We sell radio-controlled toys, and our range lacks a small quadcopter for beginners who fly indoors and in the garden at dusk.
Please design a caged toy quadcopter that glows; the transmitter and charging lead already exist.

1. It flies from our two-stick 2.4 GHz transmitter and levels itself when the sticks are let go.
2. It fits a box insert 230 mm square and 45 mm high, ready to fly.
3. It weighs no more than 60 g with its battery.
4. It hovers for at least 5 minutes on a charge, with its lights on.
5. The user takes the battery out for charging without tools. Our USB lead charges one 3.7 V lithium cell through a two-pin plug of 2.0 mm pitch.
6. When it drifts level into a flat wall, the guard touches first and the rotors stay at least 5 mm from the wall.
7. Beginners land badly. Any one landing point must take ten times the toy's weight without damage.
8. In a dim room the outline must glow, not just a few dots, and be seen from 5 m. Each quarter has its own colour, and the nose is marked in red so that the pilot knows the heading.
9. It is used and knocked about between -10 and 40 °C, in dry weather.
10. We expect to sell 100,000 a year. The works cost should stay under 9 euros, without transmitter and lead.
11. The maker is a toy moulder with hand assembly. It cannot mould anything more than 150 mm across, and its bench presses give 500 N.

# The design

**What sixty grams has to do**

Motors, cell and guards use up nearly all of the 60 g, so I reckon with the whole of it. Hovering then takes 15 g of lift from each rotor. Ten times the weight on one landing point is about 5.9 N, and I use the same 5.9 N for a sideways knock on the guard. These two loads size the frame.

**A flat hoop instead of a globe**

A globe round the rotors would protect them from every side, but one 200 mm across is also 200 mm high, and the box allows 45. Four separate rings, one round each rotor, would fit. With the same tip clearance they are about 71 mm inside, and in nylon 2 mm square they weigh 4 × 229 × 4 mm³ × 1.14 mg = 4 g. One hoop of 1.3 mm glass fibre rod weighs 1.55 g, so the hoop wins.

A moulded hoop of 200 mm is too big for the maker. I buy straight rod, 628 mm long, and spring it round. At 100 mm radius its skin strains by 0.65/100 = 0.65 %, about 260 MPa in glass fibre. Carbon, three times as stiff, would sit near 780 MPa all its life. A stainless ferrule 20 mm long joins the ends.

The motor axes stand 64 mm from the centre and the propellers are 58 mm across, so the tips pass about 6 mm inside the hoop.

**Carbon arms pressed into nylon**

Four arms run from a central hub to the motor pods, at 45° to the nose. A landing on a foot puts 5.9 N on a lever of 36.5 mm, from the motor axis to the mouth of the hub's socket: 215 Nmm. In a 2 mm square carbon rod that is 215/1.33 = 162 MPa, which is easy.

Nylon arms moulded with the hub would save four joints. At 40 MPa they need to be 3.2 mm square, weigh 2.1 g against 1.1 g, and bend over 4 mm under that load where carbon gives 0.6 mm.

The square section stops a pod from twisting on its arm. Each socket has six V-shaped ribs, with 1.8 mm between opposite crests for a 2.0 mm rod. The crests crush and hold without glue. I estimate 230 N to press an arm into the hub and 170 N for a pod, within the bench press's 500 N.

**Rotors without gears**

Brushless motors last longer, but each needs a three-phase controller, and the cost aim rules out four of them. Brushed coreless motors, 7 × 20 mm, need one transistor each. The propeller presses straight on the 0.8 mm shaft. Opposite rotors turn the same way and neighbours against each other, so their torques cancel.

I estimate 23 g of lift per motor at 2.15 A, or 92 g in all: 1.5 times the weight. Motors 16 mm long would save 3 g with their shorter pods, but lift only 80 g when fresh and about 62 g at half charge with warm windings, which barely holds 60 g up.

Each motor is pushed up into its pod until the can meets the roof, so thrust presses it home. The pod, the arm's sleeve and the hoop's carrier are one nylon moulding. A soft foot closes the pod from below.

The carrier tapers from 3.4 mm square at its root to 2 mm at the hoop. A sideways knock strains it most 23.2 mm from the hoop, where it is 3 mm square: 5.9 N × 23.2 mm / 4.5 mm³ = 30 MPa. Damp nylon yields at about 40 MPa, which a root of 3 mm would reach at 5.5 N.

**One lamp for each quarter's outline**

A string of small lamps would show as dots and need wiring all round. Instead, a 3 mm side-glow fibre loops through each quarter, and one 5 mm lamp in the hub lights both its ends across a gap of 0.3 mm. The fibres are all clear; the lamps give the colour. They cost 2 g each, the largest weight I spend on looks.

Clear clips hold each loop at the two neighbouring arms and at the hoop. The fibre bends at 20 mm radius or more out in the open, but at 12 mm, four times its diameter, where it turns in under the canopy's edge. Two red lamps shine through the canopy's nose.

**Battery below, board above**

With the battery on top of the board, the aerial would run close over its metal foil, and the canopy would need a door or have to come off for every charge. So the battery slides into a tray under the hub. A spring tongue latches behind it, and a foam pad keeps it against the latch.

The cell is 450 mAh and 25 C, good for 11 A. At 23 g of lift each, the motors draw 4 × 2.15 = 8.6 A. That is too near the plug's 9 A to pass on an estimate, so the current must be measured, lamps on, and full throttle capped if it is over. It is also far beyond a small slide switch rated at 0.3 A. The switch therefore feeds only the electronics and lamps, and the motors take their current from the cell through its protection circuit and their transistors.

The board carries the radio, controller and motion sensor, which are not drawn. Its aerial is 31 mm of wire, a quarter wave at 2.4 GHz.

**Moulds and stock**

At 100,000 a year, moulds pay for hub, pods, tray, canopy, feet, clips and propellers. The pods are all alike, so one multi-cavity mould serves 400,000. Hub and pods need side cores for the arm sockets; the tray is open toward the hub and needs none.

Pods, hub and tray are nylon 6, which loses some strength but keeps its shape beside motors that I expect to reach about 85 °C. The canopy is polypropylene, ordered in an impact grade for knocks in the cold, with a wall of 0.8 mm. Clips are clear polycarbonate and feet are TPE. Rods, fibres, motors, lamps, cell and screws are bought.

**Threading it together**

1. Press the arms into the hub, slide on the double clips, and press on the pods.
2. Glue the fibre ends in the hub and snap the loops into their clips.
3. Thread the hoop through pods and clips, and glue its ends in the ferrule.
4. Push in the motors, clockwise and anticlockwise ones by turns, and snap in the feet.
5. Lower the finished, tested board with its lamps, screw it down and solder the motor leads.
6. Snap on the canopy, then screw on the tray with pad and cell, and plug in.
7. Press on the propellers by hand of rotation.

**Against the brief**

1. Control and levelling: to be tested; they depend on the controller's software.
2. Size: met. 207 mm across the pods' bumpers and 44 mm high, in an insert of 230 and 45 mm.
3. Mass: to be weighed again. About 57 g as drawn, with some 2 g more for the leads and the board's components. That leaves less than 1 g for rings round the propellers. If they need more, thinner fibres must make up for it.
4. Hover of 5 minutes: to be tested. A hover with the lamps on takes about 13 W at 50 g, so 13 × 1.2^1.5 = 17 W at 60 g. 0.45 Ah × 3.7 V × 0.9 / 17 W gives 5.3 minutes before the controller stops the motors with a tenth of the charge left; warm windings may eat up the 0.3. A 300 mAh cell would save 4 g, but last only about 4 minutes.
5. Battery: met on removal, as it slides out without tools. Its plug has the lead's two pins and 2.0 mm pitch; the fit is to be tested.
6. Wall: met. The tips stay about 10 mm from a wall that meets a bumper squarely, and at least 9 mm from one at any other angle; 5 mm is asked.
7. Landing: not met yet. On a foot I work out 162 MPa in the arm and about 37 MPa in the hub's ribs, which is close to what damp nylon bears. Tilted by more than about 32°, the toy lands on a bumper: 5.9 N × cos 32° × 102 mm = 510 Nmm at the hub's centre, against 378 Nmm from a foot. That brings the ribs to about 50 MPa, so they must be made thicker than their 1.6 mm and then tested.
8. Light: four colours and a red nose are there; visibility at 5 m is to be tested.
9. Temperature: to be tested.
10. Cost: not costed; parts, moulds and handwork must be priced against the 9 euros before release. Brushed motors, straight bought rod and repeated mouldings serve it.
11. Maker: met on size, as the largest moulding is 58 mm of the 150 allowed; the press forces are to be tried.

These weak spots remain, and I accept none of them:

- Lift may fall to about 72 g at half charge with warm motors, 1.2 times the weight. That leaves little for climbing and levelling, so the motors' lift and current must be measured.
- The hoop lies 7 mm below the blades. It stops a wall, not a shelf edge at blade height or a finger from above or below. A blocked blade more than doubles its motor's current at the same throttle; the controller must read this from a resistor beside each transistor and stop all four motors, but neither resistors nor software are in the model yet. Each propeller must also get a light ring round it at blade height, inside the hoop. How the rings are held, and kept off the blades in a knock at so little weight, has to be worked out. What the blades then do to a child's finger from above or below is to be tested before sale. The model that follows still lacks the rings, and the toy can't go on sale without them.
- The tight fibre bends may wrinkle the skin and leak light, so the chosen fibre must be tried, and the 12 mm bend widened if it does.

design.py (build123d, millimetres) builds the pieces and their assembly, and ends with product, the parts list, where each made piece names the folder of its shop programs. Its other words: bodies: what moves as one, the first standing still; joins: how the copies of a body hold; joints: a tree, each at 0 in the pose drawn; after: joints that move first; holds_by: the pair that keeps a setting, or hand, or load; flexible: thin and springy; stops: copies that meet at the end of a range; cables: drawn only; order: each copy with the way it comes from, and how far; show: about six seconds of the product at work; comes_out: pulls right out; in_place: wound, tied or threaded where it sits; limbs: a latch, tab or flap that bends as part of its piece; yearly: how many are made in a year; spec: the ratings, loads, sizes and flows of such a product.

FILE: design.py
"""Toy quadcopter with four glowing fibre loops inside a guard hoop."""
from functools import cache
from math import cos, degrees, radians, sin, tan

from build123d import *


# Layout. Heights count from the plane of the arms; hub, board and canopy have the nose along their +X.
ARM_Z, HEADING = 24, 225
QUARTERS = (0, 90, 180, 270)
HOOP_R, HOOP_D, HOOP_GAP, HOOP_JOINT = 100, 1.3, 0.3, 118
FERRULE_D, FERRULE_WALL, FERRULE_L = 1.8, 0.2, 20
ARM, ARM_FROM, ARM_TO = 2, 15.5, 59.5  # the rod is pressed home against the floors of both sockets
ARM_GRIP, ARM_RIBS, CRUSH_R, LEAD_IN = 0.2, 1.2, 0.3, 1
WALL, PLAY, DRAFT = 0.8, 0.2, 1
SOCKET, ARM_L = ARM + PLAY + 2 * WALL, ARM_TO - ARM_FROM

# Bought units
MOTOR_D, MOTOR_L, SHAFT_D, SHAFT_L = 7, 20, 0.8, 8  # 720 coreless motor in a winding for flight, two of each direction
CELL_W, CELL_L, CELL_T = 20, 32, 10  # 102030 pouch cell with its protection strip
LED_D, LED_L = 5, 8.6  # T-1 3/4 lamp, wide enough to light both ends of a fibre
NOSE_LED_D, NOSE_LED_L = 3, 5.2  # T-1 lamp
LED_FLANGE, LED_PITCH, LED_LEG, LED_BEND = 1, 2.54, 0.5, 2.7
SCREW_D, SCREW_L, PILOT_D = 1.7, 6, 1.35
SWITCH, KNOB, KNOB_L, SWITCH_PITCH, SWITCH_LUGS = (4.4, 8.6, 4.4), 2, 5, 2, 8.2  # SK12D07 slide switch, which moves by one pitch
ANTENNA_D, ANTENNA = 0.8, [(0, -0.8), (0, 7), (7.5, 11.5), (23, 11.5)]  # 31 mm above the board: a quarter wave at 2.4 GHz

# Motor pod and hoop carrier
MOTOR_R, MOTOR_TOP = 64, 2
POD_D, POD_TOP, POD_BOTTOM, SHAFT_HOLE = 8.8, MOTOR_TOP + WALL, -21.5, 2.6
POD_BORE, POD_MOUTH, MOTOR_GRIP, GRIP_L = 7.1, 7.45, 0.2, 8  # half of the grip is left when the nylon is warm and damp
WINDOW_W, WINDOW_H, WINDOW_SILL, SLIT = 3, 13.5, 1, 1
MOTOR_END, FOOT_D = MOTOR_TOP - MOTOR_L, 5
FOOT_WALL, FOOT_SQUEEZE, FOOT_BARB, FOOT_BARB_H = 1.1, 0.3, 0.5, 1.2
SLEEVE_FROM, KEEL_TO, KEEL_DEEP = 50.25, 84, 2.2
CARRIER_ROOT = 3.4  # thicker than the arm, so that damp nylon bears a knock on the hoop
EYE_AT, EYE_D, WEB = (-7, -17), 1.6, 1.4
TEE_D, TEE_L, BUMPER_D, BUMPER_OUT = 3.4, 7, 3.2, 3.3

# Propeller: radius, width, blade angle and thickness of each section
BLADE = [(1.2, 2.4, 30, 1.2), (5, 4.6, 30, 1.1), (10, 7, 25, 1), (15, 8.2, 19, 1), (20, 8.2, 15, 0.9), (25, 7.3, 12, 0.9), (28, 6.2, 11, 0.8), (29, 4.6, 10, 0.7)]
BLADE_EDGE, PROP_Z = 0.5, 9
BOSS_D, BOSS_BELOW, BOSS_ABOVE, PROP_BORE = 3.8, 3, 2.2, 0.7
PROP_POSES = (116, 132, 82, 105)

# Fibre loop: (length, 0) is a straight, (radius, angle) a bend; both runs start at the double clip
FIBRE_D, FIBRE_OFF, FIBRE_SPLAY, LIGHT_GAP = 3, 4.3, 20, 0.3
CLIP_L, CLIP_WALL, CLIP_MOUTH, CLIP_BLEND = 4.5, 1, 2.6, 0.9
WIRE_D, WIRE_Z, WIRE_MOUTH = 0.6, -2.7, 0.5  # motor leads and their jaw under the double clip
CLIP_R = SLEEVE_FROM - CLIP_L / 2
OUTER_RUN, APEX_ANGLE = [(21, -50), (52, -35)], 50
INNER_RUN = [(20, 28), (10.5, 0), (12, -53), (4, 0)]

# Hub
HUB_R, FLOOR_TOP, FLOOR = 20.5, -3, WALL
FLOOR_UNDER, SOCKET_TO = FLOOR_TOP - FLOOR, 27.5
POST_D, POST_AT, PIN_POST_D, PIN_H, REST_D, REST_AT = 3.6, (7, 16.5), 3, 1.6, 2, (-18.5, 7.8)
RIB, RIB_TOP = 1.6, 2.6
SEAT_STOP, SEAT_FROM, SEAT_TO, SEAT_W, SEAT_TOOTH, SADDLE_L = 14.8, 17, 20, 2.9, 0.3, 4

# Cell tray. The bay leaves the pouch a tenth of its thickness to swell.
BAY_W, BAY_H, BAY_MOUTH, FLARE, FLARE_L, TRAY_DRAFT = CELL_W + 0.8, CELL_T + 1, CELL_L / 2 + 1, 1.2, 3, 0.6
TRAY_WALL, TONGUE_T, TONGUE_W, TONGUE_L = 0.7, 1, 13, 17
CATCH_H, CATCH_L, CATCH_OPEN = 1.9, 5, 7.5
EAR_AT, EAR_W, EAR_T = (13.5, 6.8), 4.6, 1
PAD, PAD_CORNER, PAD_SQUEEZED = (14, 5, 3), 1, 2.1
BAY_END, TONGUE_ROOT = -CELL_L / 2 - PAD_SQUEEZED, CELL_L / 2 - TONGUE_L

# Board
BOARD_R, BOARD_Z, BOARD_T = 22, 3.2, 0.8
MOTOR_PADS, CELL_PADS, RELIEF_Y = (18.5, 2.8), (1.4, 19.3), 22.3
SCREW_HOLE, LEAD_HOLE, RELIEF_HOLE, LUG_HOLE = 2.1, 0.9, 1.5, 1.5
SWITCH_X, ANTENNA_AT, BOARD_TOP = -19.7, (1, -22.6), BOARD_Z + BOARD_T

# Canopy: height, distance of the five flanks, distance of the nose, corner radius, lean of the wall
CANOPY = [(-4, 25.5, 27.2, 6, 5), (2, 25, 26.6, 6, 6), (7.5, 24.3, 25.5, 6, 12), (12.5, 22.6, 22.8, 5.5, 32), (16, 19.4, 18.6, 4.5, 56), (18, 14.2, 14.1, 3, 72)]
NOSE_CORNER, CROWN_R, CROWN_H, CROWN_LEAN = 2, 13, 2, 30
EYE_Y, EYE_Z, EYE_W, EYE_H, NOSE_LED_X = 6, 10.5, 3.8, 5.6, 18.6
RIM = SOCKET / 2
FORK_W, FORK_TOP, FORK_BOTTOM, FORK_PROUD, FORK_PLAY, BARB = 5.9, 4.8, -3.6, 0.4, 0.15, 0.35
VENTS = [(10.3, -1.7, 1.6, 9), (3.4, -1.5, 1.1, 3.4)]  # two rings of six: distance, shift, width, length
GROOVE_R, GROOVE_L, GROOVE_W, GROOVE_HOOK, GROOVE_SPLAY, GROOVE_DEEP = 19.4, 13, 0.8, 3, 30, 0.25
NOTCH_W, NOTCH_TOP = 5.5, 8  # the switch's knob stands out of it, and stops a canopy that is the wrong way round

PLUG, PLUG_AT, PLUG_TURN = (10, 5.8, 4.5), (12.5, 28), 30  # two pins at 2.0 mm pitch; the cell is unplugged here for the USB charging lead, an accessory


def turned(x, y, angle):
    return Vector(x, y).rotate(Axis.Z, angle)


def track(start, heading, run):
    """A chain of straights and tangent bends."""
    with BuildLine() as line:
        for size, angle in run:
            step = JernArc(start, heading, size, angle) if angle else Line(start, start + heading * size)
            start, heading = step @ 1, step % 1
    return line.wire()


CLIP_ENDS = [turned(CLIP_R + side * CLIP_L / 2, -FIBRE_OFF, 45) for side in (-1, 1)]
INNER, OUTER = track(CLIP_ENDS[0], turned(-1, 0, 45), INNER_RUN), track(CLIP_ENDS[1], turned(1, 0, 45), OUTER_RUN)
FIBRE_END, APEX_R = INNER @ 1, (OUTER @ 1).Y / sin(radians(APEX_ANGLE))
APEX = (OUTER @ 1).X + APEX_R * (1 - cos(radians(APEX_ANGLE)))
DOME_R = FIBRE_END.X - (LED_D / 2 + LIGHT_GAP - FIBRE_END.Y * sin(radians(FIBRE_SPLAY))) / cos(radians(FIBRE_SPLAY))
LED_R = DOME_R + LED_D / 2 - LED_L
LED_HOLES = [*PolarLocations(LED_R - LED_BEND, 4), Pos(NOSE_LED_X - LED_BEND, EYE_Y), Pos(NOSE_LED_X - LED_BEND, -EYE_Y)]
POSTS = [(x * POST_AT[0], y * POST_AT[1]) for x in (1, -1) for y in (1, -1)]
SCREW_POSTS, PIN_POSTS = POSTS[::3], POSTS[1:3]
EARS = [(side * EAR_AT[0], side * EAR_AT[1]) for side in (1, -1)]


def make_hub():
    with BuildPart() as hub:
        with BuildSketch(Plane.XY.offset(FLOOR_UNDER)):
            RegularPolygon(HUB_R, 8, major_radius=False, rotation=22.5)
        extrude(amount=FLOOR)
        chamfer(hub.edges().group_by(Axis.Z)[0], FLOOR / 2)
        floor = Plane.XY.offset(FLOOR_TOP)
        for angle in QUARTERS:
            # Arm socket on a cored pedestal
            arm = floor.rotated((0, 0, angle + 45))
            with BuildSketch(arm), Locations((ARM_FROM - WALL, 0)):
                Rectangle(SOCKET_TO - ARM_FROM + WALL, SOCKET + 0.05, align=(Align.MIN, Align.CENTER))
            extrude(amount=RIM - FLOOR_TOP, taper=0.6)
            with Locations(arm), Locations((HUB_R, 0, 0)):
                Box(10, 2 * SOCKET, -RIM - FLOOR_TOP, align=(Align.MIN, Align.CENTER, Align.MIN), mode=Mode.SUBTRACT)
            with BuildSketch(arm.offset(-FLOOR)), Locations((ARM_FROM, 0)):
                Rectangle(HUB_R - WALL - ARM_FROM, ARM, align=(Align.MIN, Align.CENTER))
            extrude(amount=-FLOOR_UNDER - RIM, taper=DRAFT, mode=Mode.SUBTRACT)
            add(Pos(ARM_FROM, 0) * arm_bore(SOCKET_TO - ARM_FROM), rotation=(0, 0, angle + 45), mode=Mode.SUBTRACT)
            # Saddle for the lamp
            lamp = floor.rotated((0, 0, angle))
            with BuildSketch(lamp), Locations((LED_R + LED_FLANGE + 0.05, 0)):
                Rectangle(SADDLE_L, LED_D + 2 * WALL, align=(Align.MIN, Align.CENTER))
            extrude(amount=-FLOOR_TOP, taper=DRAFT)
            with BuildSketch(Plane.YZ.rotated((0, 0, angle)).offset(LED_R)):
                Circle(LED_D / 2 + 0.15)
            extrude(amount=LED_FLANGE + SADDLE_L + 1, mode=Mode.SUBTRACT)
            # Flared seats for both ends of a fibre: a stop sets the gap to the lamp, and teeth hold the end while its glue sets
            with BuildSketch(lamp):
                Polygon((SEAT_STOP, -3.8), (SEAT_TO, -5.7), (SEAT_TO, 5.7), (SEAT_STOP, 3.8), align=None)
                Rectangle(SEAT_FROM, LED_D + 2 * PLAY, align=(Align.MIN, Align.CENTER), mode=Mode.SUBTRACT)
            extrude(amount=FIBRE_D / 2 - FLOOR_TOP, taper=DRAFT)
            ends = [Location((FIBRE_END.X, side * FIBRE_END.Y), side * FIBRE_SPLAY) for side in (1, -1)]
            with BuildSketch(lamp.offset(-FIBRE_D / 2 - FLOOR_TOP)), Locations(*ends):
                Rectangle(6, SEAT_W, align=(Align.MIN, Align.CENTER))
                with Locations((2.4, SEAT_W / 2), (2.4, -SEAT_W / 2)):
                    Ellipse(2 * SEAT_TOOTH, SEAT_TOOTH, mode=Mode.SUBTRACT)
            extrude(amount=FIBRE_D, mode=Mode.SUBTRACT)
            with BuildSketch(lamp.offset(FIBRE_D / 2 - LEAD_IN - FLOOR_TOP)), Locations(*ends), Locations((0.3, 0)):
                Rectangle(5, SEAT_W - 2 * SEAT_TOOTH - 0.1, align=(Align.MIN, Align.CENTER))
            extrude(amount=LEAD_IN, taper=-30, mode=Mode.SUBTRACT)
        # Crossed ribs carry each arm's bending to the opposite arm
        for angle in (45, -45):
            with BuildSketch(floor):
                Rectangle(2 * (ARM_FROM - PLAY), RIB, rotation=angle)
            extrude(amount=RIB_TOP - FLOOR_TOP, taper=DRAFT)
        # Posts for the board, two with screws and two with pins that guide it down, and two rests beside its switch
        with BuildSketch(floor):
            with Locations(*SCREW_POSTS):
                Circle(POST_D / 2)
            with Locations(*PIN_POSTS):
                Circle(PIN_POST_D / 2)
            with Locations((REST_AT[0], 0)), GridLocations(0, 2 * REST_AT[1], 1, 2):
                Circle(REST_D / 2)
        extrude(amount=BOARD_Z - FLOOR_TOP, taper=DRAFT)
        with Locations(*[(x, y, BOARD_Z) for x, y in SCREW_POSTS]):
            Hole(PILOT_D / 2, SCREW_L)
        with BuildSketch(Plane.XY.offset(BOARD_Z)), Locations(*PIN_POSTS):
            Circle(SCREW_HOLE / 2 - 0.05)
        extrude(amount=PIN_H, taper=6)
        # Bosses for the tray's screws
        with BuildSketch(floor), Locations(*EARS):
            Circle(POST_D / 2)
        extrude(amount=SCREW_L - FLOOR - EAR_T / 2, taper=DRAFT)
        with Locations(*EARS):
            Hole(PILOT_D / 2)
    return hub.part


def arm_bore(depth):
    """Socket for an arm, from its floor along X. Six V ribs, whose crests crush before the wall yields, grip the rod and keep it from rolling"""
    crests = ARM - ARM_GRIP + 2 * CRUSH_R
    with BuildPart() as bore:
        with BuildSketch(Plane.YZ):
            Rectangle(ARM + PLAY / 2, ARM + PLAY / 2)
        extrude(amount=depth, taper=-0.55)
        with BuildSketch(Plane.YZ):
            with GridLocations(ARM_RIBS, crests, 2, 2):
                RegularPolygon(CRUSH_R, 4)
            with GridLocations(crests, 0, 2, 1):
                RegularPolygon(CRUSH_R, 4)
        extrude(amount=depth, mode=Mode.SUBTRACT)
        with BuildSketch(Plane.YZ.offset(depth - LEAD_IN)):
            Rectangle(ARM - PLAY, ARM - PLAY)
        extrude(amount=LEAD_IN, taper=-20)
    return bore.part


def bay(wall, mouth):
    """The room for the cell, or with a wall the tray's outside; it hangs from z = 0 and is flared at the mouth."""
    x = BAY_W / 2 + wall
    half = [(x, BAY_END - wall), (x, BAY_MOUTH - FLARE_L), (x + FLARE * (mouth - BAY_MOUTH + FLARE_L) / FLARE_L, mouth)]
    with BuildPart() as room:
        with BuildSketch():
            Polygon(*half, *[(-x, y) for x, y in half[::-1]], align=None)
        extrude(amount=-BAY_H - wall, taper=TRAY_DRAFT)
        fillet(room.edges().group_by(Axis.Z)[0].sort_by(Axis.Y)[:-1], wall + 0.3)
    return room.part


def tongue(cored):
    """The spring in the tray's floor. Its hook is square toward the cell, which rides over its ramp on the way in."""
    with BuildPart() as hook:
        with BuildSketch(Plane.YZ), Locations((CELL_L / 2, -BAY_H)):
            Polygon((-TONGUE_L, 0), (-TONGUE_L - 2, -TRAY_WALL), (-TONGUE_L, -TONGUE_T), (CATCH_L, -TONGUE_T), (CATCH_L, -0.3),
                    (TONGUE_T, CATCH_H), (0, CATCH_H), (0, 0), align=None)
            if cored:
                Polygon((TONGUE_T, -TONGUE_T), (CATCH_L - 0.6, -TONGUE_T), (TONGUE_T, CATCH_H - TONGUE_T), align=None, mode=Mode.SUBTRACT)
        extrude(amount=TONGUE_W / 2, both=True)
        fillet(hook.edges().filter_by(Axis.X).group_by(Axis.Z)[-1], 0.3)
    return hook.part


def make_tray():
    """Screwed under the hub, it shuts the pouch in on five sides; a spring tongue in its floor shuts the sixth"""
    with BuildPart() as tray:
        add(bay(TRAY_WALL, BAY_MOUTH))
        with BuildSketch(), Locations(*EARS):
            RectangleRounded(2 * EAR_AT[0] - BAY_W, EAR_W, 1)
            Circle(SCREW_HOLE / 2, mode=Mode.SUBTRACT)
        extrude(amount=-EAR_T)
        add(bay(0, BAY_MOUTH + CATCH_L + 1), mode=Mode.SUBTRACT)
        with BuildSketch(Plane.YZ), Locations((BAY_MOUTH, -BAY_H)):  # lead-in on the floor's edge
            Polygon((-LEAD_IN, 0), (0, -0.3), (0, 0), align=None)
        extrude(amount=BAY_W / 2, both=True, mode=Mode.SUBTRACT)
        with BuildSketch(), Locations((0, TONGUE_ROOT)):
            with GridLocations(TONGUE_W + SLIT, 0, 2, 1):
                RectangleRounded(SLIT, CELL_L, 0.4, align=(Align.CENTER, Align.MIN))
            with Locations((0, TONGUE_L)):
                Rectangle(TONGUE_W, CATCH_L, align=(Align.CENTER, Align.MIN))
        extrude(amount=-BAY_H - TRAY_WALL, mode=Mode.SUBTRACT)
        add(tongue(cored=True))
    return tray.part


def make_pad():
    """Foam on the tray's end wall: it keeps the cell against the catch, and pushes it out over the catch when that is opened; drawn unsqueezed"""
    with BuildPart() as pad:
        with BuildSketch():
            RectangleRounded(*PAD[:2], PAD_CORNER)
        extrude(amount=PAD[2])
    return pad.part


@cache
def canopy_form(inset):
    """The canopy's body, so far inside its skin."""
    with BuildPart() as form:
        for z, flank, nose, corner, lean in CANOPY:
            step = inset * cos(radians(lean))
            side, front = flank - step, nose - step
            wide, back, chin = side / sin(radians(60)), side * tan(radians(30)), (side - front / 2) / sin(radians(60))
            with BuildSketch(Plane.XY.offset(z - inset * sin(radians(lean)))) as section:
                Polygon((front, chin), (0, wide), (-side, back), (-side, -back), (0, -wide), (front, -chin), align=None)
                fillet(section.vertices().sort_by(Axis.X)[:4], corner - step)
                fillet(section.vertices().group_by(Axis.X)[-1], NOSE_CORNER - step)
        loft()
    return form.part


@cache
def canopy_room():
    with BuildPart() as room:
        add(canopy_form(WALL))
        with BuildSketch(Plane.XY.offset(CANOPY[-1][0] - 2 * WALL)):
            RegularPolygon(CROWN_R, 6, major_radius=False, rotation=30)
        extrude(amount=CROWN_H + WALL, taper=CROWN_LEAN)
    return room.part


def canopy_vents():
    with BuildPart() as vents:
        with BuildSketch(Plane.XY.offset(CANOPY[-1][0] + CROWN_H - WALL)):
            for distance, shift, width, length in VENTS:
                with PolarLocations(distance, 6), Locations((0, shift)):
                    Rectangle(width, length)
        extrude(amount=WALL)
    return vents.part


def make_canopy():
    roof = CANOPY[-1][0]
    with BuildPart() as forks:
        for angle in QUARTERS:
            with BuildSketch(Plane.YZ.rotated((0, 0, angle + 45)).offset(HUB_R)), Locations((0, FORK_BOTTOM)):
                RectangleRounded(FORK_W, FORK_TOP - FORK_BOTTOM, 0.6, align=(Align.CENTER, Align.MIN))
            extrude(amount=10)
        add(canopy_form(-FORK_PROUD), mode=Mode.INTERSECT)
    with BuildPart() as grooves:
        with BuildSketch(Plane.XY.offset(roof / 2)):
            with Locations(*[Rot(0, 0, angle) * Pos(GROOVE_R, 0) for angle in (60, 120, 240, 300)]):
                Rectangle(GROOVE_W, GROOVE_L)
                with Locations(*[Location((0, side * (GROOVE_L - GROOVE_W) / 2), side * GROOVE_SPLAY) for side in (1, -1)]):
                    Rectangle(GROOVE_HOOK, GROOVE_W, align=(Align.MIN, Align.CENTER))
        extrude(amount=roof)
        add(canopy_form(GROOVE_DEEP), mode=Mode.SUBTRACT)
    with BuildPart() as canopy:
        add(canopy_form(0))
        split(bisect_by=Plane.XY.offset(RIM))
        with BuildSketch(Plane.XY.offset(roof)):
            RegularPolygon(CROWN_R, 6, major_radius=False, rotation=30)
        extrude(amount=CROWN_H, taper=CROWN_LEAN)
        fillet(canopy.edges().filter_by_position(Axis.Z, roof + CROWN_H, roof + CROWN_H), 0.5)
        add(forks.part)
        add([canopy_room(), canopy_vents(), grooves.part], mode=Mode.SUBTRACT)
        # Each fork snaps over an arm socket
        half, tip, hook = SOCKET / 2 + FORK_PLAY, SOCKET / 2 - BARB, -RIM - FORK_PLAY
        jaw = [(half, RIM), (half, hook), (tip, hook), (tip, hook - 0.3), (half, FORK_BOTTOM)]
        for angle in QUARTERS:
            with BuildSketch(Plane.YZ.rotated((0, 0, angle + 45)).offset(HUB_R)):
                Polygon(*[(-x, z) for x, z in jaw], *jaw[::-1], align=None)
            extrude(amount=10, mode=Mode.SUBTRACT)
        add([canopy_eyes(), switch_notch()], mode=Mode.SUBTRACT)
    return canopy.part


def canopy_eyes():
    """Windows for the two red lamps."""
    with BuildPart() as eyes:
        with BuildSketch(Plane.YZ.offset(NOSE_LED_X)), Locations((EYE_Y, EYE_Z), (-EYE_Y, EYE_Z)):
            SlotOverall(EYE_H, EYE_W, rotation=90)
        extrude(amount=10)
    return eyes.part


def switch_notch():
    with BuildPart() as notch:
        with BuildSketch(Plane.YZ.offset(-HUB_R)) as arch, Locations((0, RIM)):
            Trapezoid(NOTCH_W + 1, NOTCH_TOP - RIM, 84, align=(Align.CENTER, Align.MIN))
            fillet(arch.vertices().group_by(Axis.Y)[-1], 1.5)
        extrude(amount=-6)
    return notch.part


def make_arm():
    with BuildPart() as arm:
        with BuildSketch(Plane.YZ):
            Rectangle(ARM, ARM)
        extrude(amount=ARM_L)
    return arm.part


def pod_bore():
    """The motor goes in from below, so that its thrust bears on the pod's roof. Three ribs grip it, and the wall bends between them"""
    with BuildPart() as bore:
        with BuildSketch(Plane.XZ):
            r, hole = POD_BORE / 2, SHAFT_HOLE / 2
            Polygon((0, POD_TOP), (0, POD_BOTTOM), (POD_MOUTH / 2, POD_BOTTOM), (r, MOTOR_TOP), (hole, MOTOR_TOP), (hole, POD_TOP), align=None)
        revolve(axis=Axis.Z)
        crest = (MOTOR_D - MOTOR_GRIP) / 2
        with BuildSketch(Plane.YZ):
            Polygon((crest, MOTOR_TOP), (crest, MOTOR_TOP - GRIP_L), (POD_MOUTH / 2, MOTOR_TOP - GRIP_L - LEAD_IN), (POD_MOUTH / 2, MOTOR_TOP), align=None)
        rib = extrude(amount=CRUSH_R, both=True, mode=Mode.PRIVATE)
        with PolarLocations(0, 3):
            add(rib, mode=Mode.SUBTRACT)
    return bore.part


def pod_socket():
    return Location((ARM_TO - MOTOR_R, 0), 180) * arm_bore(ARM_TO - SLEEVE_FROM)

def make_pod():
    tip = HOOP_R - MOTOR_R
    with BuildPart() as pod:
        with BuildSketch(Plane.XY.offset(POD_BOTTOM)):
            Circle(POD_D / 2)
        extrude(amount=POD_TOP - POD_BOTTOM)
        fillet(pod.edges().group_by(Axis.Z)[-1], 0.4)
        # Sleeve for the arm, and the hoop carrier
        with BuildSketch(Plane.YZ.offset(SLEEVE_FROM - MOTOR_R)):
            RectangleRounded(SOCKET, SOCKET, 0.6)
        extrude(amount=MOTOR_R - SLEEVE_FROM)
        fillet(pod.edges(Select.NEW), 0.4)
        for x, size in ((POD_BORE / 2, CARRIER_ROOT), (tip, ARM)):
            with BuildSketch(Plane.YZ.offset(x)):
                RectangleRounded(size, size, 0.25)
        loft(ruled=True)
        fillet(pod.edges(Select.NEW), 0.6)
        # Keel under the carrier, and a web with an open eye that takes the pull off the motor's leads
        with BuildSketch(Plane.XZ):
            keel = KEEL_TO - MOTOR_R
            Polygon((0, 0), (0, -4 * KEEL_DEEP), (POD_D, -KEEL_DEEP - 0.4), (keel, -KEEL_DEEP), (keel + 1, 0), align=None)
            Polygon((0, 0), (EYE_AT[0] - 1, 0), (EYE_AT[0], EYE_AT[1]), (-MOTOR_D / 2, POD_BOTTOM + 1), align=None)
            with Locations(EYE_AT):
                Circle(EYE_D / 2 + 1.3)
                Circle(EYE_D / 2, mode=Mode.SUBTRACT)
                Rectangle(2 * EYE_D, SLIT, rotation=235, align=(Align.MIN, Align.CENTER), mode=Mode.SUBTRACT)
        extrude(amount=WEB / 2, both=True)
        with Locations((tip, 0)):
            add(tee())
            add(hoop_eye(TEE_L), mode=Mode.SUBTRACT)
        add([pod_bore(), pod_socket()], mode=Mode.SUBTRACT)
        # Windows that cool the motor and take the foot's barbs; the leads slip in through a slit in one sill
        with BuildSketch(Plane.XZ), Locations((0, POD_BOTTOM + WINDOW_SILL)):
            RectangleRounded(WINDOW_W, WINDOW_H, 0.3, align=(Align.CENTER, Align.MIN))
        extrude(amount=POD_D, both=True, mode=Mode.SUBTRACT)
        with Locations((0, 0, POD_BOTTOM)):
            Box(SLIT, POD_D, 2 * WINDOW_SILL, align=(Align.CENTER, Align.MAX, Align.MIN), mode=Mode.SUBTRACT)
    return pod.part


def tee():
    with BuildPart() as head:
        with BuildSketch(Plane.XY) as barrel:
            Polygon((0, -TEE_L / 2), (TEE_D / 2 - 0.2, -TEE_L / 2), (TEE_D / 2 + 0.1, 0), (TEE_D / 2 - 0.2, TEE_L / 2), (0, TEE_L / 2), align=None)
            fillet(barrel.vertices().filter_by(lambda v: v.X > 1), 0.4)
        revolve(axis=Axis.Y)
        with BuildSketch(Plane.XY) as bumper:
            Rectangle(BUMPER_OUT, BUMPER_D / 2, align=Align.MIN)
            fillet(bumper.vertices().group_by(Axis.X)[-1].sort_by(Axis.Y)[-1], 1.3)
        revolve(axis=Axis.X)
    return head.part


def hoop_eye(length):
    """Hole along Y for the hoop, with a lead-in at each end."""
    r = (HOOP_D + PLAY) / 2
    with BuildPart() as eye:
        with BuildSketch(Plane.XY):
            Polygon((0, 0), (r, 0), (r, length / 2 - LEAD_IN), (r + 0.25, length / 2), (0, length / 2), align=None)
            mirror(about=Plane.XZ)
        revolve(axis=Axis.Y)
    return eye.part


def make_foot():
    """A soft plug that snaps into the pod and presses the motor against the roof."""
    r, sole, top = POD_MOUTH / 2 + 0.05, -ARM_Z - POD_BOTTOM, MOTOR_END - POD_BOTTOM + FOOT_SQUEEZE
    with BuildPart() as foot:
        with BuildSketch(Plane.XZ) as side:
            Polygon((0, sole), (FOOT_D / 2, sole), (POD_D / 2, -0.8), (POD_D / 2, 0), (r, 0), (r - 0.2, top),
                    (r - FOOT_WALL - 0.1, top), (r - FOOT_WALL - 0.2, sole + FOOT_WALL), (0, sole + FOOT_WALL), align=None)
            fillet(side.vertices().group_by(Axis.Y)[0].sort_by(Axis.X)[-1], 2)
        revolve(axis=Axis.Z)
        with BuildSketch(Plane.YZ):
            with Locations((r - 0.4, WINDOW_SILL + 0.1)):
                Polygon((0, 0), (0.4 + FOOT_BARB, 0), (0.4 + FOOT_BARB, 0.3), (0.2, FOOT_BARB_H), (0, FOOT_BARB_H), align=None)
            mirror(about=Plane.YZ)
        extrude(amount=WINDOW_W / 2 - 0.3, both=True)
        with Locations((0, 0, WINDOW_SILL + 0.1 + FOOT_BARB_H)):  # notch for the leads
            Box(WINDOW_W, POD_D, top, align=(Align.CENTER, Align.CENTER, Align.MIN), mode=Mode.SUBTRACT)
    return foot.part


def make_hoop():
    with BuildPart() as hoop:  # a straight rod, sprung round until its ends meet in the ferrule
        with BuildSketch(Plane.XZ.rotated((0, 0, HOOP_GAP / 2))), Locations((HOOP_R, 0)):
            Circle(HOOP_D / 2)
        revolve(axis=Axis.Z, revolution_arc=360 - HOOP_GAP)
    return hoop.part


def make_ferrule():
    """Takes each end of the hoop over 7 diameters, between two carriers, where knocks are soft"""
    arc = degrees(FERRULE_L / HOOP_R)
    with BuildPart() as ferrule:
        with BuildSketch(Plane.XZ.rotated((0, 0, -arc / 2))), Locations((HOOP_R, 0)):
            Circle(FERRULE_D / 2)
            Circle(FERRULE_D / 2 - FERRULE_WALL, mode=Mode.SUBTRACT)
        revolve(axis=Axis.Z, revolution_arc=arc)
    return ferrule.part


def make_fibre():
    with BuildLine() as path:
        add([INNER, OUTER])
        Line(*CLIP_ENDS)
        mirror(about=Plane.XZ)
        JernArc(OUTER @ 1, OUTER % 1, APEX_R, -2 * APEX_ANGLE)
    with BuildPart() as fibre:
        with BuildSketch(Plane(FIBRE_END, z_dir=INNER % 1)):
            Circle(FIBRE_D / 2)
        sweep(path=path.wire())
    return fibre.part


def jaw_opening():
    """Seat for a fibre, with a narrower mouth and a lead-in."""
    with BuildSketch() as opening:
        Circle(FIBRE_D / 2)
        lips = [(CLIP_MOUTH / 2, 0), (CLIP_MOUTH / 2, 1.3), (CLIP_MOUTH / 2 + 0.6, 2.6)]
        Polygon(*lips, *[(-x, y) for x, y in lips[::-1]], align=None)
    return opening.sketch


def make_double_clip():
    jaw = FIBRE_D / 2 + CLIP_WALL
    with BuildPart() as clip:
        with BuildSketch(Plane.YZ):
            RectangleRounded(2 * FIBRE_OFF, ARM + PLAY / 2 + 2 * CLIP_WALL, 1)
            with Locations((0, WIRE_Z)):
                Circle(WIRE_D + CLIP_WALL + PLAY)
                Circle(WIRE_D + 0.05, mode=Mode.SUBTRACT)
                Polygon((-WIRE_MOUTH / 2, -WIRE_D), (-WIRE_D, -2), (WIRE_D, -2), (WIRE_MOUTH / 2, -WIRE_D), (0, 0), align=None, mode=Mode.SUBTRACT)
            Rectangle(ARM + PLAY / 2, ARM + PLAY / 2, mode=Mode.SUBTRACT)
            with GridLocations(2 * FIBRE_OFF, 0, 2, 1):
                Circle(jaw)
                add(jaw_opening(), mode=Mode.SUBTRACT)
        extrude(amount=CLIP_L / 2, both=True)
        with BuildSketch():
            RectangleRounded(CLIP_L, 2 * (FIBRE_OFF + jaw) + 0.1, CLIP_BLEND)
        extrude(amount=2 * jaw, both=True, mode=Mode.INTERSECT)
    return clip.part


def make_hoop_clip():
    reach, jaw, eye = HOOP_R - APEX, FIBRE_D / 2 + CLIP_WALL, (HOOP_D + PLAY) / 2 + CLIP_WALL
    with BuildPart() as clip:
        with BuildSketch(Plane.XZ):
            Circle(jaw)
            with Locations((reach / 2, 0)):
                SlotCenterToCenter(reach, 2 * eye)
            add(jaw_opening(), mode=Mode.SUBTRACT)
        extrude(amount=CLIP_L / 2, both=True)
        with BuildSketch(), Locations(((reach + eye - jaw) / 2, 0)):
            RectangleRounded(jaw + reach + eye + 0.1, CLIP_L, CLIP_BLEND)
        extrude(amount=2 * jaw, both=True, mode=Mode.INTERSECT)
        with Locations((reach, 0)):
            add(hoop_eye(CLIP_L), mode=Mode.SUBTRACT)
    return clip.part


def prop_bore():
    """Square, with a lead-in: the 0.8 mm motor shaft bites four flats, and what it displaces goes to the corners"""
    with BuildPart() as bore:
        with BuildSketch(Plane.XY.offset(-BOSS_BELOW)):
            Rectangle(PROP_BORE, PROP_BORE)
        extrude(amount=MOTOR_TOP + SHAFT_L - PROP_Z + BOSS_BELOW)
        with Locations((0, 0, -BOSS_BELOW)):
            Cone(SHAFT_D - 0.1, PROP_BORE / 2 - 0.05, 0.5, align=(Align.CENTER, Align.CENTER, Align.MIN))
    return bore.part


def make_propeller(hand):
    """hand 1 lifts when it turns anticlockwise seen from above, -1 when it turns clockwise."""
    with BuildPart() as blade:
        for r, width, angle, thick in BLADE:
            y, z = hand * width / 2, width / 2 * tan(radians(angle))
            with BuildSketch(Plane.YZ.offset(r)):
                with BuildLine():
                    under = Polyline((-y, BLADE_EDGE / 2 - z), (-y, -BLADE_EDGE / 2 - z), (y, z - BLADE_EDGE / 2), (y, z + BLADE_EDGE / 2))
                    ThreePointArc(under @ 1, (0, thick - BLADE_EDGE / 2), under @ 0)
                make_face()
        loft()
    with BuildPart() as propeller:
        with BuildSketch(Plane.XZ) as boss:
            r = BOSS_D / 2
            Polygon((0, -BOSS_BELOW), (r - 0.3, -BOSS_BELOW), (r, -1.2), (r, 1.2), (r - 0.6, BOSS_ABOVE), (0, BOSS_ABOVE), align=None)
            fillet(boss.vertices().filter_by(lambda v: v.X > 1 and v.Y > 2), 0.8)
        revolve(axis=Axis.Z)
        with PolarLocations(0, 2):
            add(blade.part)
        add(prop_bore(), mode=Mode.SUBTRACT)
    return propeller.part


def make_board():
    with BuildPart() as board:
        with BuildSketch():
            RegularPolygon(BOARD_R, 6, major_radius=False, rotation=30)
            with Locations(*POSTS):
                Circle(SCREW_HOLE / 2, mode=Mode.SUBTRACT)
            with Locations(*LED_HOLES), GridLocations(0, LED_PITCH, 1, 2):
                Circle(LEAD_HOLE / 2, mode=Mode.SUBTRACT)
            with Locations((0, RELIEF_Y)), GridLocations(2 * CELL_PADS[0], 0, 2, 1):
                Circle(RELIEF_HOLE / 2, mode=Mode.SUBTRACT)
            with Locations(ANTENNA_AT, *[(SWITCH_X, n * SWITCH_PITCH) for n in (-1, 0, 1)]):
                Circle(LEAD_HOLE / 2, mode=Mode.SUBTRACT)
            with Locations((SWITCH_X, 0)), GridLocations(0, SWITCH_LUGS, 1, 2):
                Circle(LUG_HOLE / 2, mode=Mode.SUBTRACT)
        extrude(amount=BOARD_T)
    return board.part


def make_switch():
    with BuildPart() as switch:
        Box(*SWITCH, align=(Align.CENTER, Align.CENTER, Align.MIN))
        with Locations((0, 0, SWITCH[2] / 2)):
            Box(SWITCH[0], KNOB + SWITCH_PITCH, KNOB + 0.1, align=(Align.MAX, Align.CENTER, Align.CENTER), mode=Mode.SUBTRACT)
        with BuildSketch():
            with GridLocations(0, SWITCH_PITCH, 1, 3):
                Rectangle(0.6, 0.4)
            with GridLocations(0, SWITCH_LUGS, 1, 2):
                Rectangle(1.2, 0.4)
        extrude(amount=-BOARD_T - 0.6)
    return switch.part


def make_knob():
    with BuildPart() as knob:
        Box(SWITCH[0] / 2 + KNOB_L, KNOB, KNOB, align=(Align.MAX, Align.CENTER, Align.CENTER))
        fillet(knob.edges().group_by(Axis.X)[0], 0.3)
    return knob.part


def make_antenna():
    with BuildPart() as antenna:
        with BuildLine(Plane.YZ):
            FilletPolyline(*ANTENNA, radius=4)
        with BuildSketch(Plane.XY.offset(ANTENNA[0][1])):
            Circle(ANTENNA_D / 2)
        sweep()
    return antenna.part


def make_motor():
    with BuildPart() as can:
        Cylinder(MOTOR_D / 2, MOTOR_L, align=(Align.CENTER, Align.CENTER, Align.MAX))
        fillet(can.edges().group_by(Axis.Z)[-1], 0.4)
        Hole(SHAFT_D / 2 + 0.02, MOTOR_L - 2)
    return can.part


def make_shaft():
    with BuildPart() as shaft, Locations((0, 0, SHAFT_L)):
        Cylinder(SHAFT_D / 2, SHAFT_L + MOTOR_L - 2, align=(Align.CENTER, Align.CENTER, Align.MAX))
    return shaft.part


def make_led(d, length, legs_to):
    with BuildPart() as led:
        with BuildSketch() as lens:
            Rectangle(length, d / 2, align=Align.MIN)
            fillet(lens.vertices().group_by(Axis.X)[-1].sort_by(Axis.Y)[-1], d / 2 - 0.01)
            Rectangle(LED_FLANGE, d / 2 + 0.4, align=Align.MIN)
        revolve(axis=Axis.X)
        for y in (-LED_PITCH / 2, LED_PITCH / 2):
            with BuildLine():
                FilletPolyline((0, y, 0), (-LED_BEND, y, 0), (-LED_BEND, y, legs_to), radius=0.7)
            with BuildSketch(Plane.YZ), Locations((y, 0)):
                Rectangle(LED_LEG, LED_LEG)
            sweep()
    return led.part


def make_cell():
    with BuildPart() as cell:
        Box(CELL_W, CELL_L, CELL_T)
        fillet(cell.edges(), 0.8)
    return cell.part


def make_plug():
    with BuildPart() as plug:
        Box(*PLUG)
        fillet(plug.edges(), 1.2)
    return plug.part


def make_screw():
    with BuildPart() as screw:
        Cylinder(1.6, 1.4, align=(Align.CENTER, Align.CENTER, Align.MIN))
        fillet(screw.edges().group_by(Axis.Z)[-1], 0.6)
        Cylinder(SCREW_D / 2, SCREW_L, align=(Align.CENTER, Align.CENTER, Align.MAX))
        with Locations((0, 0, 1.4)):
            for angle in (0, 90):
                Box(1.8, 0.4, 1.6, rotation=(0, 0, angle), mode=Mode.SUBTRACT)
    return screw.part


BODY = Location((0, 0, ARM_Z), (0, 0, HEADING))
ARMS = [Location((0, 0, ARM_Z), (0, 0, angle)) for angle in QUARTERS]
LOOPS = [BODY * Rot(0, 0, angle) for angle in QUARTERS]
ROTORS = [place * Pos(MOTOR_R, 0, 0) for place in ARMS]
PROPS = [Pos(place.position) * Location((0, 0, PROP_Z), (0, 0, pose)) for place, pose in zip(ROTORS, PROP_POSES)]
TRAY, JOINT = BODY * Pos(0, 0, FLOOR_UNDER), Location((0, 0, ARM_Z), (0, 0, HOOP_JOINT))
CELL_Z = FLOOR_UNDER - BAY_H + CELL_T / 2
KNOB_PLACE = BODY * Pos(SWITCH_X, SWITCH_PITCH / 2, BOARD_TOP + SWITCH[2] / 2)
PLUG_PLACE = Location((*PLUG_AT, PLUG[2] / 2 - ARM_Z), (0, 0, PLUG_TURN))

if __name__ == "__main__":
    arm, pod, double_clip, hoop_clip = make_arm(), make_pod(), make_double_clip(), make_hoop_clip()
    fibre, foot, motor, shaft, screw = make_fibre(), make_foot(), make_motor(), make_shaft(), make_screw()
    led, nose_led = make_led(LED_D, LED_L, BOARD_TOP + 0.8), make_led(NOSE_LED_D, NOSE_LED_L, BOARD_Z - 0.8 - EYE_Z)
    right_hand, left_hand = make_propeller(1), make_propeller(-1)
    assembly = Compound(children=[
        BODY * make_hub(),  # Hub-1
        BODY * make_canopy(),  # Canopy-1
        BODY * Pos(0, 0, BOARD_Z) * make_board(),  # Flight board-1
        BODY * Pos(SWITCH_X, 0, BOARD_TOP) * make_switch(),  # Power switch-1
        KNOB_PLACE * make_knob(),  # Switch knob-1
        BODY * Pos(*ANTENNA_AT, BOARD_TOP) * make_antenna(),  # Antenna-1
        *[BODY * Pos(x, y, BOARD_TOP) * screw for x, y in SCREW_POSTS],  # Screw
        TRAY * make_tray(),  # Cell tray-1
        *[TRAY * Location((x, y, -EAR_T), (180, 0, 0)) * screw for x, y in EARS],  # Tray screw
        *[BODY * Pos(NOSE_LED_X, y, EYE_Z) * nose_led for y in (EYE_Y, -EYE_Y)],  # Red LED
        BODY * Location((0, BAY_END, CELL_Z), (-90, 0, 0)) * make_pad(),  # Cell pad-1
        BODY * Pos(0, 0, CELL_Z) * make_cell(),  # Cell-1
        BODY * PLUG_PLACE * make_plug(),  # Cell plug-1
        *[place * Pos(ARM_FROM, 0, 0) * arm for place in ARMS],  # Arm
        *[place * Pos(CLIP_R, 0, 0) * double_clip for place in ARMS],  # Double clip
        *[place * pod for place in ROTORS],  # Motor pod
        *[place * Pos(0, 0, POD_BOTTOM) * foot for place in ROTORS],  # Foot
        *[place * Pos(0, 0, MOTOR_TOP) * motor for place in ROTORS],  # Motor
        *[place * Pos(0, 0, MOTOR_TOP) * shaft for place in ROTORS],  # Motor shaft
        *[place * left_hand for place in PROPS[0::2]],  # Left propeller
        *[place * right_hand for place in PROPS[1::2]],  # Right propeller
        JOINT * make_hoop(),  # Hoop-1
        JOINT * make_ferrule(),  # Hoop ferrule-1
        *[place * Pos(APEX, 0, 0) * hoop_clip for place in LOOPS],  # Hoop clip
        LOOPS[0] * fibre,  # Green fibre-1
        LOOPS[1] * fibre,  # Orange fibre-1
        LOOPS[2] * fibre,  # White fibre-1
        LOOPS[3] * fibre,  # Violet fibre-1
        LOOPS[0] * Pos(LED_R, 0, 0) * led,  # Green LED-1
        LOOPS[1] * Pos(LED_R, 0, 0) * led,  # Orange LED-1
        LOOPS[2] * Pos(LED_R, 0, 0) * led,  # White LED-1
        LOOPS[3] * Pos(LED_R, 0, 0) * led,  # Violet LED-1
    ])


def at(place, *point):
    return list((place * Pos(*point)).position)


def way(place, *direction):
    return list(Vector(at(place, *direction)) - place.position)


def lead(d, colour, place, stations):
    return {"d": d, "finish": f"{colour} plastic", "through": [["frame", at(place, *point), way(place, *heading)] for point, heading in stations]}


def motor_lead(n, side, colour):
    """Out of the pod's window, hooked in its eye, snapped in under the double clip, and over the board's edge into its hole"""
    eye, y, inward = MOTOR_R + EYE_AT[0], side * WIRE_D / 2, (-1, 0, 0)
    edge = BOARD_R + 1.5 + (-1) ** n * side * MOTOR_PADS[1] * tan(radians(15))  # the board's edge crosses each arm at a slant
    return lead(WIRE_D, colour, ARMS[n], [
        ((MOTOR_R, side * 1.5, MOTOR_END), DOWN), ((MOTOR_R + y, -POD_D / 2, MOTOR_END - 0.6), (0, -1, 0)),
        ((MOTOR_R - 4, -3.8, MOTOR_END + y), (-1, 1, 0)), ((eye, 0, EYE_AT[1] + y), (0, 1, 0)),
        ((eye + y, 1.5, EYE_AT[1] + 1.5), UP), ((eye - 1.5 + y, 1.1, WIRE_Z - 2), (-0.5, 0, 1)),
        ((SLEEVE_FROM + 1, y, WIRE_Z), inward), ((CLIP_R - CLIP_L / 2, y, WIRE_Z), inward),
        ((CLIP_R - 7, y, -ARM / 2 - 0.35), inward), ((SOCKET_TO + 4, y, -ARM / 2 - 0.35), inward), ((SOCKET_TO - 2.5, y, WIRE_Z), inward),
        ((edge, side * MOTOR_PADS[1], -RIM), UP), ((edge, side * MOTOR_PADS[1], BOARD_TOP), UP),
        ((MOTOR_PADS[0] + 2, side * MOTOR_PADS[1], BOARD_TOP + 2), inward), ((MOTOR_PADS[0], side * MOTOR_PADS[1], BOARD_TOP), DOWN)])


def cell_leads(side, colour):
    """The cell's own lead to the plug, and the board's lead to the socket half: looped through a relief hole, and led round the bay's mouth."""
    along, back, y = way(PLUG_PLACE, 1, 0, 0), way(PLUG_PLACE, -1, 0, 0), side * 0.7
    socket, plug = (at(PLUG_PLACE, end * PLUG[0] / 2, side, 0) for end in (-1, 1))
    x, top, aside = side * CELL_PADS[0], BOARD_TOP, BAY_W / 2 + FLARE
    own = lead(1.3, colour, BODY, [((-4 + y, CELL_L / 2, CELL_Z), (0, 1, 0)), ((-1.5, 25 - y, CELL_Z - 1 + y), (1, 0, -0.3)),
                                   ((7, 26 - y, -14.5), (1, 0.3, -0.5)), ((16.5, 28 - y, -18.2), (1, 0.4, 0)), (plug, back)])
    own["through"][0][0] = "cell"
    return [own, lead(1.3, colour, BODY, [((x, CELL_PADS[1], top), UP), ((x, (CELL_PADS[1] + RELIEF_Y) / 2, top + 2), (0, 1, 0)), ((x, RELIEF_Y, top), DOWN),
                                          ((x, RELIEF_Y, 0), DOWN), ((4.5, RELIEF_Y + y, -2.5), (1, 0, 0)), ((BAY_W / 2 - 0.5, RELIEF_Y + y, -2.7), (1, 0, -0.2)),
                                          ((aside, RELIEF_Y + y, -5), DOWN), ((aside, RELIEF_Y + y, -16), DOWN), ((7, RELIEF_Y + y, -19.5), (-1, 0.2, -0.5)), (socket, along)])]


GLOWS = {"Green": "#a5f7d2", "Orange": "#ff9360", "White": "#e6fff4", "Violet": "#9a84f0"}
FOUR = (1, 2, 3, 4)
PROP_NAMES = ["Left propeller-1", "Right propeller-1", "Left propeller-2", "Right propeller-2"]
FIBRES = [f"{colour} fibre-1" for colour in GLOWS]
LEDS, RED_LEDS = [f"{colour} LED-1" for colour in GLOWS], ["Red LED-1", "Red LED-2"]
# About 23 g of lift at 2.15 A on this propeller. Motors 1 and 3, with red and blue leads, are the clockwise ones.
MOTOR = "coreless DC motor 7 x 20 mm, 3.7 V, 45000 rpm free, 4.6 A stalled, 0.8 mm shaft; set of two clockwise and two anticlockwise"
MOTOR_LEADS = [("red", "blue"), ("white", "black")] * 2
SLIDE_SWITCH = "slide switch SK12D07, right angle, 5 mm knob, 0.3 A"
UP, DOWN = [0, 0, 1], [0, 0, -1]


def outward(name, travel):
    return [{"put": [f"{name}-{n}"], "from": way(place, 1, 0, 0), "travel": travel} for n, place in zip(FOUR, ARMS)]


product = {
    "name": "Toy quadcopter with glowing fibre loops",
    "yearly": 100000,

    "pieces": {
        "Hub": {"folder": "hub", "material": "PA6", "finish": "black plastic"},
        "Canopy": {"folder": "canopy", "material": "PP", "finish": "translucent #7fe39a plastic"},
        "Flight board": {"folder": "flight_board", "material": "FR4", "finish": "green"},
        "Power switch": {"bought": SLIDE_SWITCH, "finish": "nickel", "material": "steel", "grams": 0.35},
        "Switch knob": {"bought": SLIDE_SWITCH, "finish": "black plastic", "material": "acetal (POM)", "grams": 0.05},
        "Antenna": {"bought": "insulated solid wire, 0.8 mm, 32 mm long", "finish": "black plastic", "material": "copper", "grams": 0.05},
        "Arm": {"bought": "pultruded carbon fibre rod, 2 x 2 mm, 44 mm long", "finish": "black plastic", "material": "carbon fibre", "grams": 0.27},
        "Double clip": {"folder": "double_clip", "material": "PC", "finish": "clear"},
        "Motor pod": {"folder": "motor_pod", "material": "PA6", "finish": "black plastic"},
        "Cell tray": {"folder": "cell_tray", "material": "PA6", "finish": "black plastic"},
        "Cell pad": {"folder": "cell_pad", "material": "foam", "finish": "black foam"},
        "Foot": {"folder": "foot", "material": "TPE", "finish": "black rubber"},
        "Left propeller": {"folder": "left_propeller", "material": "PP", "finish": "#0f5a26 plastic"},
        "Right propeller": {"folder": "right_propeller", "material": "PP", "finish": "#0f5a26 plastic"},
        "Hoop": {"bought": "pultruded glass fibre rod, 1.3 mm, 628 mm long", "finish": "black plastic", "material": "glass fibre", "grams": 1.55, "flexible": True},
        "Hoop ferrule": {"folder": "hoop_ferrule", "material": "stainless steel 304", "finish": "blackened steel"},
        "Hoop clip": {"folder": "hoop_clip", "material": "PC", "finish": "clear"},
        # All four are clear, take their colour from their lamps, and get their curve from their clips
        **{f"{colour} fibre": {"bought": "soft side-glow fibre, 3 mm, 240 mm from the reel", "material": "TPU", "finish": f"{glow} plastic", "grams": 2} for colour, glow in GLOWS.items()},
        **{f"{colour} LED": {"bought": f"{colour.lower()} 5 mm LED, 20 mA, legs bent up", "finish": f"{glow} plastic", "material": "epoxy", "grams": 0.25} for colour, glow in GLOWS.items()},
        "Red LED": {"bought": "red 3 mm LED, 20 mA, legs bent down", "finish": "#ff2020 plastic", "material": "epoxy", "grams": 0.1},
        "Motor": {"bought": MOTOR, "finish": "nickel", "material": "steel", "grams": 3.5},
        "Motor shaft": {"bought": MOTOR, "finish": "steel", "material": "steel", "grams": 0.1},
        "Cell": {"bought": "lithium polymer cell 102030, 3.7 V 450 mAh 25 C, with 10 A protection circuit", "finish": "aluminium", "grams": 12},
        "Cell plug": {"bought": "two-pin plug and socket, 2.0 mm pitch, solid pins, 9 A, mated", "finish": "#ffe0c0 plastic", "material": "PA6", "grams": 0.2},
        "Screw": {"bought": "TAPPING 1.7x6"},
        "Tray screw": {"bought": "TAPPING 1.7x6"},
    },
    "bodies": {"frame": ["Hub-1"], "cell": ["Cell-1"], "switch": ["Switch knob-1"], **{f"rotor {n}": [f"Motor shaft-{n}", name] for n, name in zip(FOUR, PROP_NAMES)}},
    "joins": [
        ["Canopy-1", "Hub-1", "snap"],
        ["Cell pad-1", "Cell tray-1", "glue"],  # by its own adhesive back
        ["Hoop ferrule-1", "Hoop-1", "glue"],
        *[[f"Arm-{n}", other, "press"] for n in FOUR for other in ("Hub-1", f"Motor pod-{n}")],
        *[[f"{name}-{n}", f"Motor pod-{n}", how] for n in FOUR for name, how in (("Motor", "press"), ("Foot", "snap"))],
        *[[name, f"Motor shaft-{n}", "press"] for n, name in zip(FOUR, PROP_NAMES)],
        *[[name, "Flight board-1", "solder"] for name in [*LEDS, *RED_LEDS, "Power switch-1", "Antenna-1"]],
        *[[name, "Hub-1", "glue"] for name in FIBRES],  # a drop of clear glue in each seat
        *[[name, clip, "snap"] for n, name in zip(FOUR, FIBRES) for clip in (f"Hoop clip-{n}", f"Double clip-{(n + 1) % 4 + 1}", f"Double clip-{(n + 2) % 4 + 1}")],
    ],
    "joints": [
        *[{"name": f"rotor {n}", "type": "hinge", "on": "frame", "moves": f"rotor {n}", "at": at(place, 0, 0, MOTOR_TOP), "axis": UP} for n, place in zip(FOUR, ROTORS)],
        {"name": "cell", "type": "slide", "on": "frame", "moves": "cell", "at": at(BODY, 0, 0, CELL_Z), "axis": way(BODY, 0, 1, 0),
         "range": [0, CELL_L], "after": {"catch": CATCH_OPEN}, "comes_out": True, "holds_by": ["Cell tray-1", "Cell-1"]},
        {"name": "switch", "type": "slide", "on": "frame", "moves": "switch", "at": at(KNOB_PLACE, 0, 0, 0), "axis": way(BODY, 0, -1, 0),
         "range": [0, SWITCH_PITCH], "holds_by": ["Power switch-1", "Switch knob-1"]},  # on at 0
    ],
    "limbs": [{"name": "catch", "of": "Cell tray-1", "at": at(TRAY, 0, TONGUE_ROOT, -BAY_H - TONGUE_T / 2), "axis": way(TRAY, -1, 0, 0), "range": [0, CATCH_OPEN],
               "box": [[-(TONGUE_W + SLIT) / 2, TONGUE_ROOT, -BAY_H - 2 * TONGUE_T], [(TONGUE_W + SLIT) / 2, CELL_L, CATCH_H + WALL - BAY_H]]}],
    "stops": [{"joint": "cell", "at": 0, "between": ["Cell-1", "Cell pad-1"]}],
    "cables": [*[motor_lead(n, side, colour) for n, colours in enumerate(MOTOR_LEADS) for side, colour in zip((1, -1), colours)],
               *cell_leads(1, "red"), *cell_leads(-1, "black")],
    "order": [
        {"put": ["Hub-1"]}, *outward("Arm", 15), *outward("Double clip", 18), *outward("Motor pod", 15),
        {"put": FIBRES, "from": UP, "travel": 20}, {"put": [f"Hoop clip-{n}" for n in FOUR], "from": DOWN, "travel": 8},
        # The ferrule goes on the rod's tail; the head is threaded through the eyes and into it.
        {"put": ["Hoop ferrule-1"], "from": UP, "travel": 5}, {"put": ["Hoop-1"], "in_place": "threaded"},
        *[{"put": [f"Motor-{n}", f"Motor shaft-{n}"], "from": DOWN, "travel": 34} for n in FOUR],
        {"put": [f"Foot-{n}" for n in FOUR], "from": DOWN, "travel": 6},
        # The board is finished and tested with all six lamps before it goes in
        {"group": "electronics", "steps": [{"put": ["Flight board-1"]}, {"put": LEDS, "from": DOWN, "travel": 6},
                                           {"put": [*RED_LEDS, "Antenna-1"], "from": UP, "travel": 6},
                                           {"put": ["Power switch-1", "Switch knob-1"], "from": UP, "travel": 6}]},
        {"put": ["@electronics"], "from": UP, "travel": 15}, {"put": ["Screw-1", "Screw-2"], "from": UP, "travel": 12},
        {"put": ["Canopy-1"], "from": UP, "travel": 25},
        {"group": "bay", "steps": [{"put": ["Cell tray-1"]}, {"put": ["Cell pad-1"], "from": UP, "travel": 10}, {"put": ["Cell-1"], "from": UP, "travel": 13}]},
        {"put": ["@bay"], "from": DOWN, "travel": 12}, {"put": ["Tray screw-1", "Tray screw-2"], "from": DOWN, "travel": 12},
        {"put": ["Cell plug-1"], "from": way(BODY, 0, 1, 0), "travel": 15},
        {"put": PROP_NAMES, "from": UP, "travel": 10},
    ],
    "show": [{"light": True, "seconds": 1}, {"move": {f"rotor {n}": 2880 * (-1) ** n for n in FOUR}, "seconds": 5, "steady": True}],
    "spec": {"size": [207, 207, 44], "grams": 57, "volts": 3.7, "watts": 17, "run_hours": 0.088},  # watts and hours of a hover at 60 g, lamps on
}
